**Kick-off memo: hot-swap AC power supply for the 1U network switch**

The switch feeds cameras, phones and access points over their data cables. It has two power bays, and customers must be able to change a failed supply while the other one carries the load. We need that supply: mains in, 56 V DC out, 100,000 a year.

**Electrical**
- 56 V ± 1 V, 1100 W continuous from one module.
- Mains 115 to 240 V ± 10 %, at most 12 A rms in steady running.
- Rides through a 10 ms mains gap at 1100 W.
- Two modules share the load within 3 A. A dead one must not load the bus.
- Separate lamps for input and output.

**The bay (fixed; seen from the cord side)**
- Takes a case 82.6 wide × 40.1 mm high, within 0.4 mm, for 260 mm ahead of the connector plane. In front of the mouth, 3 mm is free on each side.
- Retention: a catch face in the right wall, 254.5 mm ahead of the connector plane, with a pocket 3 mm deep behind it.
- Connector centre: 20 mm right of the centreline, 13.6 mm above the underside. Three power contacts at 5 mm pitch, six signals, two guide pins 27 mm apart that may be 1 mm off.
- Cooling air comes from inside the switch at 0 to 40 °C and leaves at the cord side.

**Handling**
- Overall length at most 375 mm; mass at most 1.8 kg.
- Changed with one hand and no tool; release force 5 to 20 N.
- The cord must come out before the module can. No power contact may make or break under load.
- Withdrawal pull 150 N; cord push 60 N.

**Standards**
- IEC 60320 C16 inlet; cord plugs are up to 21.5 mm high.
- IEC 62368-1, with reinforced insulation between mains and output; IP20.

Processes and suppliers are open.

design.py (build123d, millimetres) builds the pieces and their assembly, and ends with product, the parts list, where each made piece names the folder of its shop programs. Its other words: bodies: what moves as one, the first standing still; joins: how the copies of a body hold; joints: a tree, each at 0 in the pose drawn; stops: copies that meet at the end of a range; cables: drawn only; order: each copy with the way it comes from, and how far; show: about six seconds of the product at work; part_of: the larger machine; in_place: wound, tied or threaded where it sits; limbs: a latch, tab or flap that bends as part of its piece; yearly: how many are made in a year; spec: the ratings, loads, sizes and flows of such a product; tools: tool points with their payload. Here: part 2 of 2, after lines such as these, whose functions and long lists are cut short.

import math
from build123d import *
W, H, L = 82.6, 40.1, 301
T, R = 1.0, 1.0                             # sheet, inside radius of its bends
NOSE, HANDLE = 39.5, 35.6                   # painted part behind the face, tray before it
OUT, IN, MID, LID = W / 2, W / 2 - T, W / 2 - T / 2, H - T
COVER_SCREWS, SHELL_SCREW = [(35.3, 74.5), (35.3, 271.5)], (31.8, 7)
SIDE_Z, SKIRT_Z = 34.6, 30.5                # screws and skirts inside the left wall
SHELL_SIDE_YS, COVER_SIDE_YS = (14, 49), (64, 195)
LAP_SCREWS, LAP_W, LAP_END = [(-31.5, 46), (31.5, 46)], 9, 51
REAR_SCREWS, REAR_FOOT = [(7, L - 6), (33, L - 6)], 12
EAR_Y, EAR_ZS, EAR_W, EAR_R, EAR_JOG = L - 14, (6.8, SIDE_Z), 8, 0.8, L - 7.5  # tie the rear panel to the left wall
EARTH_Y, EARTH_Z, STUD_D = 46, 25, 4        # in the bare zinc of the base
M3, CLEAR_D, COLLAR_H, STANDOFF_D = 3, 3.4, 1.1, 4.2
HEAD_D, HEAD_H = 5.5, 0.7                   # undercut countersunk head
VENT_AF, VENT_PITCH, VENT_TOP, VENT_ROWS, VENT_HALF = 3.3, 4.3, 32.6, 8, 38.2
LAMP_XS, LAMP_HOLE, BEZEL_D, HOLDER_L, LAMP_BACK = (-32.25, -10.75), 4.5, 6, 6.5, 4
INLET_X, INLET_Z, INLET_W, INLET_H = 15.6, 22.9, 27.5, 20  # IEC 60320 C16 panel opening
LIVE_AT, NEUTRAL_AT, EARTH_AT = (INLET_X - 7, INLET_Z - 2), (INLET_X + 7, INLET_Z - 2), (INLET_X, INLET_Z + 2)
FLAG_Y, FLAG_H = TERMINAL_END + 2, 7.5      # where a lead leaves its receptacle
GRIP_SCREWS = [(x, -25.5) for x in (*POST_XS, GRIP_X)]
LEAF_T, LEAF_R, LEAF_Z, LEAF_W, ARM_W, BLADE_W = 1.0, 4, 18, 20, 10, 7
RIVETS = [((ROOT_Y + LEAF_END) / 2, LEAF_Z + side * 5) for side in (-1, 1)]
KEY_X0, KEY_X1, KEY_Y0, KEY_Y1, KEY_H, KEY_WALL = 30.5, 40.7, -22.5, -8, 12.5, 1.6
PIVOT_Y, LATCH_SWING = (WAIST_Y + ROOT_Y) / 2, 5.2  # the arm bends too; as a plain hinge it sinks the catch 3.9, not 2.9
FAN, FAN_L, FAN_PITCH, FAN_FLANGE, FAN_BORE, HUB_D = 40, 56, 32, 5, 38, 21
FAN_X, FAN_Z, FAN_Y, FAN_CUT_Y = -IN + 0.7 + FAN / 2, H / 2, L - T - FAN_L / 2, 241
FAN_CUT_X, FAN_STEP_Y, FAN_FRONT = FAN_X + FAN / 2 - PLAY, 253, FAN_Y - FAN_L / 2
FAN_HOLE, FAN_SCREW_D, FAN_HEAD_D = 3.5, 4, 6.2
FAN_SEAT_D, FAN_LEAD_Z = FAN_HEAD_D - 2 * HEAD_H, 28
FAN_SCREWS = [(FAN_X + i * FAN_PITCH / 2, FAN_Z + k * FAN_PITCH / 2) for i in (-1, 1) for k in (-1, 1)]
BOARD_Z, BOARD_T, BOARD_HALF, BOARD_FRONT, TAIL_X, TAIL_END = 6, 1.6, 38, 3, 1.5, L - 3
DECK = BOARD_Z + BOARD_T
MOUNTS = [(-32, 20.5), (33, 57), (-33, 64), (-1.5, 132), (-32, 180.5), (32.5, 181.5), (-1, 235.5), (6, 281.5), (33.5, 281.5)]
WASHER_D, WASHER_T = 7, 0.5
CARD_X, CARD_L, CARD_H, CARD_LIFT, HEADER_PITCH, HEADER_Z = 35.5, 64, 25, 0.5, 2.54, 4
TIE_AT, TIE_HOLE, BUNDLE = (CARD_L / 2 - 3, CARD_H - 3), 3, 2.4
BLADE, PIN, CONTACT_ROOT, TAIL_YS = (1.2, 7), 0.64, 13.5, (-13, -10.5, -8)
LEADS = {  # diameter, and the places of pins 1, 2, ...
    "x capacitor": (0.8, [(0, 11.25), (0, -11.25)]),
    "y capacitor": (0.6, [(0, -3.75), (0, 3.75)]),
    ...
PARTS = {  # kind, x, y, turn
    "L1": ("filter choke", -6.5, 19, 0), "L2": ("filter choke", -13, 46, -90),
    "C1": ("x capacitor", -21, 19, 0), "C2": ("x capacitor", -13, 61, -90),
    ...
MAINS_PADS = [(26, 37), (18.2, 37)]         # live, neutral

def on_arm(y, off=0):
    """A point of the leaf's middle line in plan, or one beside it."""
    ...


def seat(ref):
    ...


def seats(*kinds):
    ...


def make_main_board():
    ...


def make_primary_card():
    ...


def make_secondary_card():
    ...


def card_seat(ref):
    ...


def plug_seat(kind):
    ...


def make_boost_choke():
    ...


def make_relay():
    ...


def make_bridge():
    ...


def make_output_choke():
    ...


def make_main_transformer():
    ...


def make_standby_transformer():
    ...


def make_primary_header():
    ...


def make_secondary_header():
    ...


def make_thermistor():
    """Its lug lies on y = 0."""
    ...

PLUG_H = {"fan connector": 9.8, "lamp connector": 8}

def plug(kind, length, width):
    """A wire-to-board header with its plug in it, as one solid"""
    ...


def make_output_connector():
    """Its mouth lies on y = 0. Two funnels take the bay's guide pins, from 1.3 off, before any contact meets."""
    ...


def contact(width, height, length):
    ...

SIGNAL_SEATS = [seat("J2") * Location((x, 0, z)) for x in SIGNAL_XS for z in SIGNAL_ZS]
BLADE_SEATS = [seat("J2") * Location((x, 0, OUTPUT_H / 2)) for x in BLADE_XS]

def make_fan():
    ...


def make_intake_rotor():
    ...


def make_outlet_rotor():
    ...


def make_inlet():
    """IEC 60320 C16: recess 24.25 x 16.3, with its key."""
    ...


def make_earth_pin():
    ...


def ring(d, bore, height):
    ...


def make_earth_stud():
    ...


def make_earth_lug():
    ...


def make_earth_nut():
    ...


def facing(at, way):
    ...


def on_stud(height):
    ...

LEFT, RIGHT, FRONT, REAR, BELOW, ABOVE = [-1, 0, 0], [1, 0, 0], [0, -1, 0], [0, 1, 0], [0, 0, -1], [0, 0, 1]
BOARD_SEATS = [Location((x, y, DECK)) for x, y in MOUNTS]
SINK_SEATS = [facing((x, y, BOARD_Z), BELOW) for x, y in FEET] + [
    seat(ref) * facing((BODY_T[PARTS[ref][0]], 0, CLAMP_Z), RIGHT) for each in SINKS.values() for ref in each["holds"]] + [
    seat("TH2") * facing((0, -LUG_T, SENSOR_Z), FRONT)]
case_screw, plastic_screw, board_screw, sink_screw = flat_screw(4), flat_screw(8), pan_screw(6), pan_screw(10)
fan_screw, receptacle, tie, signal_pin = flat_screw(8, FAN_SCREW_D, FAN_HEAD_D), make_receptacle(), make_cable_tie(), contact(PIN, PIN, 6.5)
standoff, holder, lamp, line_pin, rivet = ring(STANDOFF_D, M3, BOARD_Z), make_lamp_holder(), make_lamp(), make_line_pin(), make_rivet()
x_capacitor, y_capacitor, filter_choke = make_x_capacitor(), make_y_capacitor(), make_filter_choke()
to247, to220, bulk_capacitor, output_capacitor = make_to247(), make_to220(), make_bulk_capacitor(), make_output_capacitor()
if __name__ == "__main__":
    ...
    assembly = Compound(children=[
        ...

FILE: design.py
        Location((0, 0, BOARD_Z)) * make_main_board(),  # Main board-1
        card_seat("J3") * make_primary_card(),  # Primary control board-1
        card_seat("J4") * make_secondary_card(),  # Secondary control board-1
        seat("J3") * make_primary_header(),  # Primary header-1
        seat("J4") * make_secondary_header(),  # Secondary header-1
        *[seat(ref) * x_capacitor for ref in seats("x capacitor")],  # X capacitor
        *[seat(ref) * y_capacitor for ref in seats("y capacitor")],  # Y capacitor

        *[seat(ref) * filter_choke for ref in seats("filter choke")],  # Filter choke
        seat("K1") * make_relay(),  # Relay-1
        seat("D1") * make_bridge(),  # Bridge rectifier-1
        seat("L3") * make_boost_choke(),  # Boost choke-1
        seat("Q1") * to247,  # Boost MOSFET-1
        *[seat(ref) * to247 for ref in ("Q2", "Q3")],  # Primary MOSFET
        seat("TH2") * make_thermistor(),  # Sink thermistor-1
        seat("D2") * to247,  # Boost diode-1
        *[seat(ref) * bulk_capacitor for ref in seats("bulk capacitor")],  # Bulk capacitor
        seat("T1") * make_main_transformer(),  # Main transformer-1
        seat("T2") * make_standby_transformer(),  # Standby transformer-1
        *[seat(ref) * to220 for ref in seats("to220")],  # Rectifier MOSFET
        *[seat(ref) * output_capacitor for ref in seats("output capacitor")],  # Output capacitor
        seat("L4") * make_output_choke(),  # Output choke-1
        seat("J2") * make_output_connector(),  # Output connector-1
        BLADE_SEATS[0] * contact(*BLADE, 9),  # Earth blade-1
        BLADE_SEATS[1] * contact(*BLADE, 8),  # Return blade-1
        BLADE_SEATS[2] * contact(*BLADE, 7),  # Plus blade-1
        *[place * signal_pin for place in SIGNAL_SEATS[:-1]],  # Signal pin
        SIGNAL_SEATS[-1] * contact(PIN, PIN, 5),  # Enable pin-1
        plug_seat("fan connector") * plug("fan connector", 14.9, 5.8),  # Fan connector-1
        plug_seat("lamp connector") * plug("lamp connector", 9.9, 4.5),  # Lamp connector-1
        *[card_seat(ref) * tie for ref in ("J3", "J4")],  # Cable tie
        Location((FAN_X, FAN_Y, FAN_Z), (90, 0, 0)) * make_fan(),  # Fan-1
        Location((FAN_X, FAN_Y + 15, FAN_Z), (90, 0, 0)) * make_intake_rotor(),  # Intake rotor-1
        Location((FAN_X, FAN_Y - 15, FAN_Z), (90, 0, 0)) * make_outlet_rotor(),  # Outlet rotor-1
        Location((INLET_X, 0, INLET_Z)) * make_inlet(),  # Inlet-1
        *[Location((x, 0, z)) * line_pin for x, z in (LIVE_AT, NEUTRAL_AT)],  # Line pin
        Location((EARTH_AT[0], 0, EARTH_AT[1])) * make_earth_pin(),  # Earth pin-1
        *[Location((x, 0, z)) * receptacle for x, z in (LIVE_AT, NEUTRAL_AT, EARTH_AT)],  # Receptacle
        *[Location((x, 0, VENT_TOP), (90, 0, 0)) * holder for x in LAMP_XS],  # Lamp holder
        Location((LAMP_XS[0], LAMP_BACK, VENT_TOP), (90, 0, 0)) * lamp,  # Input lamp-1
        Location((LAMP_XS[1], LAMP_BACK, VENT_TOP), (90, 0, 0)) * lamp,  # Output lamp-1
        *[facing((OUT, y, z), RIGHT) * rivet for y, z in RIVETS],  # Rivet
        *[Location((x, y, 0)) * standoff for x, y in MOUNTS],  # Standoff
        on_stud(-T) * make_earth_stud(),  # Earth stud-1
        on_stud(0) * ring(8, 4.3, 0.5),  # Toothed washer-1
        on_stud(0.5) * make_earth_lug(),  # Earth lug-1
        on_stud(1.3) * make_earth_nut(),  # Earth nut-1
        *[Location((x, y, H)) * case_screw for x, y in COVER_SCREWS],  # Case screw
        *[facing((-OUT, y, SIDE_Z), LEFT) * case_screw for y in SHELL_SIDE_YS + COVER_SIDE_YS],  # Case screw
        *[facing((x, y, 0), BELOW) * case_screw for x, y in LAP_SCREWS + REAR_SCREWS],  # Case screw
        *[facing((-OUT, EAR_Y, z), LEFT) * case_screw for z in EAR_ZS],  # Case screw
        Location((*SHELL_SCREW, H)) * case_screw,  # Black screw-1
        *[facing((x, y, 0), BELOW) * plastic_screw for x, y in GRIP_SCREWS],  # Forming screw
        *[facing((x, L, z), REAR) * fan_screw for x, z in FAN_SCREWS],  # Fan screw
        *[place * board_screw for place in BOARD_SEATS],  # Board screw
        *[place * sink_screw for place in SINK_SEATS],  # Sink screw
    ])


def copies(name, first, last=None):
    return [f"{name}-{i}" for i in range(first, (last or first) + 1)]


def put(names, way, travel=20):
    return {"put": names if isinstance(names, list) else [names], "from": way, "travel": travel}


def made(folder, material, finish, **more):
    return {"folder": folder, "material": material, "finish": finish, **more}


def bought(name, finish, grams, **more):
    return {"bought": name, "finish": finish, "grams": grams, **more}


def thread(length, pitch, d=M3, start=HEAD_H):
    return [{"male": True, "d": d, "pitch": pitch, "from": [0, 0, -start], "to": [0, 0, -length]}]


def wire(d, finish, *points):
    """A lead through the points, along each stretch."""
    ways = [Vector(b) - Vector(a) for a, b in zip([points[0], *points[:-2], points[-2]], [points[1], *points[2:], points[-1]])]
    return {"d": d, "finish": finish, "through": [["case", list(p), list(way.normalized())] for p, way in zip(points, ways)]}


def at_plug(kind, i, off=0):
    return tuple((plug_seat(kind) * Location((*LEADS[kind][1][i], PLUG_H[kind] + off))).position)


def mains_lead(finish, pin, *points):
    """Its loop lets the receptacle be drawn out through the face and pushed on, before the inlet is snapped in."""
    x, z = pin
    return wire(2.6, finish, (x, FLAG_Y, z + FLAG_H - 1), (x, FLAG_Y, z + FLAG_H + 1), *points)


def lamp_lead(i):
    """Triple-insulated, as it crosses the mains side; the four run as one bundle, tied to the control boards."""
    x, u, v = LAMP_XS[i // 2] + (-1.25, 1.25)[i % 2], (i % 2 - 0.5) * 1.05, (i // 2 - 0.5) * 1.05
    lane, z = CARD_X + BOARD_T / 2 + u, DECK + CARD_LIFT + CARD_H + BUNDLE / 2 + v
    ties = [(lane, PARTS[ref][2] - TIE_AT[0] + y, z) for ref in ("J3", "J4") for y in (-4, 4)]
    return wire(1, ("red rubber", "black rubber")[i % 2], (x, HOLDER_L - 0.5, VENT_TOP), (x, 10, VENT_TOP + 0.5), (x + 7, 15 - u, z + 1),
                (22, 19 - u, z + 1), (lane - 5, 32, z), (lane - 5, 80, z), *ties, (lane - 12, 226, z), at_plug("lamp connector", 3 - i, 5), at_plug("lamp connector", 3 - i))


def fan_lead(i):
    """The two motors share supply and speed leads; each has a tacho lead of its own."""
    z = FAN_LEAD_Z + 1.3 * (i - 2)
    return wire(1.2, ("black rubber", "red rubber", "yellow rubber", "white rubber", "blue rubber")[i], (FAN_X + FAN / 2, FAN_Y, z),
                (FAN_CUT_X + 4, FAN_Y, z + 1), (11, FAN_Y - 3, z + 4), at_plug("fan connector", i, 5), at_plug("fan connector", i))


ZINC_SHEET, DARK_PAINT, DARK_PLASTIC = "galvanised steel DX51D", "#3b3f43 paint", "#333436 plastic"
ENAMELLED_WIRE = "#b8672e paint"            # enamelled copper on an insulating foot, with tinned leads
FAN_UNIT = "counter-rotating fan 40 x 56 12 V 14 W 26 CFM 700 Pa"
INLET_UNIT = "IEC 60320 C16 mains inlet, snap-in, 250 V 15 A"
OUTPUT_UNIT = "blind-mate power connector, right-angle, 3 blades 30 A and 6 signal pins, guide funnels"
LAMP_UNIT = "snap-in indicator, LED 3 mm, potted, with leads"
# The teeth under the head lock the screw and bite into bare metal; its thread runs in a bare collar, so each one bonds two panels
FLAT_SCREW = "undercut countersunk screw M3x4, cross recess, toothed under the head"
PAN_SCREW = "pan head screw M3x{}, cross recess, with captive spring washer"
OUTPUT = ["Output connector-1", "Earth blade-1", "Return blade-1", "Plus blade-1", *copies("Signal pin", 1, 5), "Enable pin-1"]
INLET = ["Inlet-1", "Line pin-1", "Line pin-2", "Earth pin-1"]
HEAVY = [*copies("Filter choke", 1, 2), "Boost choke-1", *copies("Bulk capacitor", 1, 2), "Main transformer-1", "Output choke-1"]
UPRIGHT = [*HEAVY, *copies("X capacitor", 1, 2), *copies("Y capacitor", 1, 2), "Relay-1", "Standby transformer-1", *copies("Output capacitor", 1, 4)]
PRIMARY = ["Bridge rectifier-1", "Boost MOSFET-1", "Boost diode-1", *copies("Primary MOSFET", 1, 2)]
SECONDARY = copies("Rectifier MOSFET", 1, 2)

product = {
    "name": "Hot-swap 1100 W AC power supply module",
    "yearly": 100000,

    "part_of": "network switch",
    "pieces": {
        "Base": made("base", ZINC_SHEET, "zinc steel"),
        "Cover": made("cover", ZINC_SHEET, "zinc steel"),
        "Rear panel": made("rear_panel", ZINC_SHEET, "zinc steel"),
        "Front shell": made("front_shell", ZINC_SHEET, DARK_PAINT),
        "Handle tray": made("handle_tray", ZINC_SHEET, DARK_PAINT),
        "Grip": made("grip", "PC-ABS V0", DARK_PLASTIC),
        "Latch leaf": made("latch_leaf", "stainless spring steel 301", "stainless steel"),
        "Latch tab": made("latch_tab", "PC-ABS V0", DARK_PLASTIC),
        "Liner": made("liner", "PP V0", "black plastic", flexible=True),
        "Cover liner": made("cover_liner", "PC V0", "black plastic", flexible=True),
        "Air baffle": made("baffle", "PC V0", "black plastic", flexible=True),
        "Thermal pad": made("thermal_pad", "silicone", "grey rubber"),
        "Primary heat sink": made("primary_sink", "aluminium 6063-T6", "aluminium"),
        "Secondary heat sink": made("secondary_sink", "aluminium 6063-T6", "aluminium"),
        "Main board": made("main_board", "FR4", "green"),
        "Primary control board": made("primary_card", "FR4", "green"),
        "Secondary control board": made("secondary_card", "FR4", "green"),
        # Brass pins in a plastic strip carry supply and signals to the control boards; each header is one solid
        "Primary header": bought("right-angle pin header 2.54, 20 of 24 pins", "black plastic", 2),
        "Secondary header": bought("right-angle pin header 2.54, 24 pins", "black plastic", 2),
        "X capacitor": bought("X2 film capacitor 1 uF 310 V", "grey plastic", 9),

        "Y capacitor": bought("Y2 ceramic capacitor 2.2 nF 300 V", "#2a9fd0 plastic", 1),
        "Filter choke": bought("common-mode choke 2 x 2 mH 14 A, loss 3 W", ENAMELLED_WIRE, 38),
        "Relay": bought("relay, coil 12 V, contact 250 V 16 A", "black plastic", 12),
        "Bridge rectifier": bought("bridge rectifier GBJ 600 V 25 A, loss 19 W", "black plastic", 7),
        "Boost choke": bought("boost choke 200 uH 14 A, insulation class H 180 C, loss 11 W", ENAMELLED_WIRE, 90),
        "Boost MOSFET": bought("MOSFET TO-247 650 V 47 A, gate charge 90 nC, loss 13 W", "black plastic", 6),
        "Primary MOSFET": bought("MOSFET TO-247 600 V 25 A, fast body diode, gate charge 50 nC, loss 4 W", "black plastic", 6),
        "Sink thermistor": bought("NTC thermistor 10k in a ring lug M3", "tin", 0.5),
        "Boost diode": bought("SiC diode TO-247 650 V 20 A, loss 6 W", "black plastic", 6),
        "Bulk capacitor": bought("electrolytic capacitor 330 uF 450 V, 35 x 25, 105 C, ripple 1.7 A", "#3a2420 plastic", 38),
        "Main transformer": bought("resonant ferrite transformer 21:6+6, 70 uH, leakage 14 uH, reinforced insulation class F 155 C, loss 14 W", "#d9c24a plastic", 150),
        "Standby transformer": bought("flyback transformer EF20, 12 V and 14 V, loss 1 W", "#d9c24a plastic", 16),
        "Rectifier MOSFET": bought("MOSFET TO-220 insulated 150 V 60 A, loss 3 W", "black plastic", 2),
        "Output capacitor": bought("polymer capacitor 150 uF 80 V, 10 x 20, ripple 4 A", "#3a2420 plastic", 2.5),
        "Output choke": bought("rod-core choke 1 uH 25 A, loss 1 W", ENAMELLED_WIRE, 16),
        "Output connector": bought(OUTPUT_UNIT, "black plastic", 6),
        # Earth makes first, then return and plus; the enable pin makes last and parts first
        **{name: bought(OUTPUT_UNIT, "gold", 0.8, material="copper") for name in ("Earth blade", "Return blade", "Plus blade")},
        **{name: bought(OUTPUT_UNIT, "gold", 0.03, material="phosphor bronze") for name in ("Signal pin", "Enable pin")},
        "Fan connector": bought("wire-to-board header and plug, JST XH, 5 pins", "white plastic", 1),
        "Lamp connector": bought("wire-to-board header and plug, JST PH, 4 pins", "white plastic", 0.5),
        "Cable tie": bought("cable tie 2.5", "white plastic", 0.2, material="PA6", flexible=True),
        "Fan": bought(FAN_UNIT, "black plastic", 65),
        "Intake rotor": bought(FAN_UNIT, "black plastic", 15),
        "Outlet rotor": bought(FAN_UNIT, "black plastic", 15),
        "Inlet": bought(INLET_UNIT, "#2c2c2e plastic", 8),
        "Line pin": bought(INLET_UNIT, "nickel", 1, material="brass C260"),
        "Earth pin": bought(INLET_UNIT, "nickel", 1, material="brass C260"),
        "Receptacle": bought("insulated flag receptacle, push-on clip 4.8 x 0.8, 1.5 mm2", "white plastic", 0.7, material="brass C260"),
        "Lamp holder": bought(LAMP_UNIT, "#4a4c4e plastic", 0.2, material="PA6"),
        "Input lamp": bought(LAMP_UNIT, "#5d9a6c plastic", 0.1),
        "Output lamp": bought(LAMP_UNIT, "#c9c4b4 plastic", 0.1),
        "Rivet": bought("countersunk solid rivet 3 x 4", "zinc steel", 0.3, material="cold-heading steel C10C", set=True),
        "Standoff": {"bought": "STANDOFF M3x6"},
        "Earth stud": {"bought": "STUD M4x10"},
        "Toothed washer": bought("toothed lock washer DIN 6797 4.3", "zinc steel", 0.2),
        "Earth lug": bought("crimp ring lug M4, 1.5 mm2", "tin", 1, material="copper"),
        "Earth nut": {"bought": "ISO4032 M4"},
        "Case screw": bought(FLAT_SCREW, "zinc steel", 0.3, threads=thread(4, 0.5)),
        "Black screw": bought(FLAT_SCREW + ", black", DARK_PAINT, 0.3, threads=thread(4, 0.5)),
        "Forming screw": bought("undercut countersunk thread-forming screw 3 x 8, cross recess", "zinc steel", 0.5, threads=thread(8, -1.1)),
        "Fan screw": bought("undercut countersunk thread-forming screw 4 x 8, cross recess", "zinc steel", 0.8, threads=thread(8, -1.4, FAN_SCREW_D)),
        "Board screw": bought(PAN_SCREW.format(6), "zinc steel", 0.8, threads=thread(6 - WASHER_T, 0.5, start=0)),
        "Sink screw": bought(PAN_SCREW.format(10), "zinc steel", 1, threads=thread(10 - WASHER_T, 0.5, start=0)),
    },
    "bodies": {"case": ["Base-1"], "intake rotor": ["Intake rotor-1"], "outlet rotor": ["Outlet rotor-1"]},
    "joins": [
        ["Latch tab-1", "Latch leaf-1", "overmould"], *[[name, "Latch leaf-1", "stake"] for name in copies("Rivet", 1, 2)],
        ["Standoff-1", "Handle tray-1", "press"], ["Earth stud-1", "Base-1", "press"],
        *[[name, "Base-1", "press"] for name in copies("Standoff", 2, len(MOUNTS))],
        ["Inlet-1", "Front shell-1", "snap"], *[[name, OUTPUT[0], "press"] for name in OUTPUT[1:]],
        *[[name, "Front shell-1", "snap"] for name in copies("Lamp holder", 1, 2)],
        *[[name, pin, "clamp"] for name, pin in zip(copies("Receptacle", 1, 3), INLET[1:])],
        ["Cable tie-1", "Primary control board-1", "tie"], ["Cable tie-2", "Secondary control board-1", "tie"],
        ["Cover liner-1", "Cover-1", "glue"], ["Air baffle-1", "Fan-1", "glue"],
        ["Liner-1", "Base-1", "rests"],  # the standoffs locate it and the board traps it
        *[[name, "Main board-1", "solder"] for name in UPRIGHT + PRIMARY + SECONDARY + ["Primary header-1", "Secondary header-1", "Sink thermistor-1", OUTPUT[0]]],
        *[[name, "Secondary control board-1", "solder"] for name in ("Fan connector-1", "Lamp connector-1")],
        *[[name, "Main board-1", "glue"] for name in HEAVY],  # by beads of silicone that are not drawn
        ["Primary control board-1", "Primary header-1", "solder"], ["Secondary control board-1", "Secondary header-1", "solder"],
    ],
    "joints": [{"name": name, "type": "hinge", "on": "case", "moves": f"{name} rotor", "at": [FAN_X, FAN_Y, FAN_Z], "axis": REAR}
               for name in ("intake", "outlet")],
    "limbs": [{"name": "latch", "of": "Latch leaf-1", "box": [[KEY_X0, KEY_Y0, 0], [OUT + 5, PIVOT_Y, H]], "at": [*on_arm(PIVOT_Y), LEAF_Z],
               "axis": BELOW, "range": [0, LATCH_SWING], "with": ["Latch tab-1"]}],
    "stops": [{"joint": "latch", "at": LATCH_SWING, "between": ["latch", "Front shell-1"]}],
    "cables": [
        mains_lead("brown rubber", LIVE_AT, (9, 30, 33.5), (9, 36, 35.5), (10, 48, 35), (14, 58, 32), (22, 60, 29), (27, 53, 26), (27, 42, 24),
                   (26, 38, 21), (*MAINS_PADS[0], DECK + 8), (*MAINS_PADS[0], DECK)),
        mains_lead("blue rubber", NEUTRAL_AT, (22.5, 30, 33.5), (22, 36, 35.5), (21, 48, 35), (20, 53, 30), (19, 49, 25), (18, 42, 24),
                   (18, 38, 21), (*MAINS_PADS[1], DECK + 8), (*MAINS_PADS[1], DECK)),
        mains_lead("green rubber", EARTH_AT, (13.5, 27, 36.5), (8, 25, 37), (0, 28, 36), (-6, 38, 35.5), (-15, 42, 35.5), (-22, 35, 34),
                   (-25, 25, 32), (-31, 20, 29), (-37, 24, 26),
                   (-IN + 2.3, EARTH_Y - 16, EARTH_Z), (-IN + 2.3, EARTH_Y - 11, EARTH_Z)),
        *[lamp_lead(i) for i in range(4)], *[fan_lead(i) for i in range(5)],
    ],
    "order": [
        put("Base-1", ABOVE), put(copies("Standoff", 2, len(MOUNTS)), BELOW), put("Earth stud-1", LEFT),
        {"group": "latch", "steps": [put("Latch leaf-1", ABOVE), put("Latch tab-1", FRONT)]},  # the tab is moulded in place
        {"put": ["@latch"], "path": [[-15, 0, 0], [0, 0, 45]]}, put(copies("Rivet", 1, 2), RIGHT),
        {"group": "handle", "steps": [put("Handle tray-1", ABOVE), put("Standoff-1", BELOW)]},
        {"put": ["@handle"], "path": [[0.4, 0, 0], [0, -80, 0]]}, put(copies("Case screw", 7, 8), BELOW),
        {"put": ["Liner-1"], "path": [[0, 0, 5.5], [0, L, 0]]},
        {"group": "primary sink", "steps": [put("Primary heat sink-1", ABOVE), put("Thermal pad-1", RIGHT), put(PRIMARY, RIGHT), put(copies("Sink screw", 5, 9), RIGHT),
                                            put("Sink thermistor-1", FRONT), put("Sink screw-12", FRONT)]},
        {"group": "secondary sink", "steps": [put("Secondary heat sink-1", ABOVE), put(SECONDARY, RIGHT), put(copies("Sink screw", 10, 11), RIGHT)]},
        {"group": "primary card", "steps": [put("Primary control board-1", ABOVE), put("Primary header-1", LEFT)]},
        {"group": "secondary card", "steps": [put("Secondary control board-1", ABOVE), put("Secondary header-1", LEFT)]},
        {"group": "converter", "steps": [put("Main board-1", ABOVE), put("@primary sink", ABOVE), put("@secondary sink", ABOVE),
                                         put(copies("Sink screw", 1, 4), BELOW), put(UPRIGHT, ABOVE, 40), put(OUTPUT, ABOVE),
                                         put("@primary card", ABOVE, 40), put("@secondary card", ABOVE, 40)]},
        put("@converter", ABOVE, 45), put(copies("Board screw", 1, len(MOUNTS)), ABOVE, 45),
        *[{"put": [name], "path": [[9.5, 0, 0], [0, 0, 25]]} for name in ("Toothed washer-1", "Earth lug-1", "Earth nut-1")],
        {"group": "fan", "steps": [put("Rear panel-1", REAR), {"put": ["Fan-1", "Intake rotor-1", "Outlet rotor-1"], "path": [[1.6, 0, 0], [0, -30, 0]]},
                                   put(copies("Fan screw", 1, 4), REAR), put("Air baffle-1", FRONT, 60)]},
        put("@fan", REAR, 70), put(copies("Case screw", 9, 10), BELOW), put(copies("Case screw", 11, 12), LEFT),
        {"group": "face", "steps": [put("Front shell-1", ABOVE), put(["Lamp holder-1", "Input lamp-1"], FRONT), put(["Lamp holder-2", "Output lamp-1"], FRONT)]},
        put("@face", ABOVE, 45), put("Black screw-1", ABOVE), put(copies("Case screw", 3, 4), LEFT),
        {"group": "inlet", "steps": [put(INLET, ABOVE), put(copies("Receptacle", 1, 3), REAR)]}, put("@inlet", FRONT, 75),
        put("Grip-1", ABOVE), put(copies("Forming screw", 1, 3), BELOW),
        {"put": ["Fan connector-1", "Lamp connector-1"], "path": [[-7, 0, 0], [0, 0, 20]]},  # the way of their plugs
        {"put": copies("Cable tie", 1, 2), "in_place": "tied"},
        {"group": "lid", "steps": [put("Cover-1", ABOVE), put("Cover liner-1", BELOW)]},
        put("@lid", ABOVE), put(copies("Case screw", 1, 2), ABOVE), put(copies("Case screw", 5, 6), LEFT),
    ],
    "show": [{"move": {"latch": LATCH_SWING}, "seconds": 1}, {"move": {"latch": 0}, "seconds": 0.6}, {"light": True, "seconds": 1},
             {"move": {"intake": 1440, "outlet": -1440}, "seconds": 3.4, "steady": True}],
    "spec": {
        "size": [W, HANDLE + L, H], "grams": 1600, "volts": 230, "watts": 1100, "ip": 20,
        "mates": [["Inlet-1", "IEC 60320 C16"], ["Fan-1", "fan 40"], ["Rear panel-1", "fan 40 seat"]],
        "swap": {"pull": FRONT, "grip": "Grip-1", "release": "latch", "tools": False},
        "air": {"in": REAR, "watts": 120, "rise": 20},
        "loads": [{"on": "Grip-1", "newtons": 150, "way": FRONT}, {"on": "Inlet-1", "newtons": 60, "way": REAR}],
    },
}
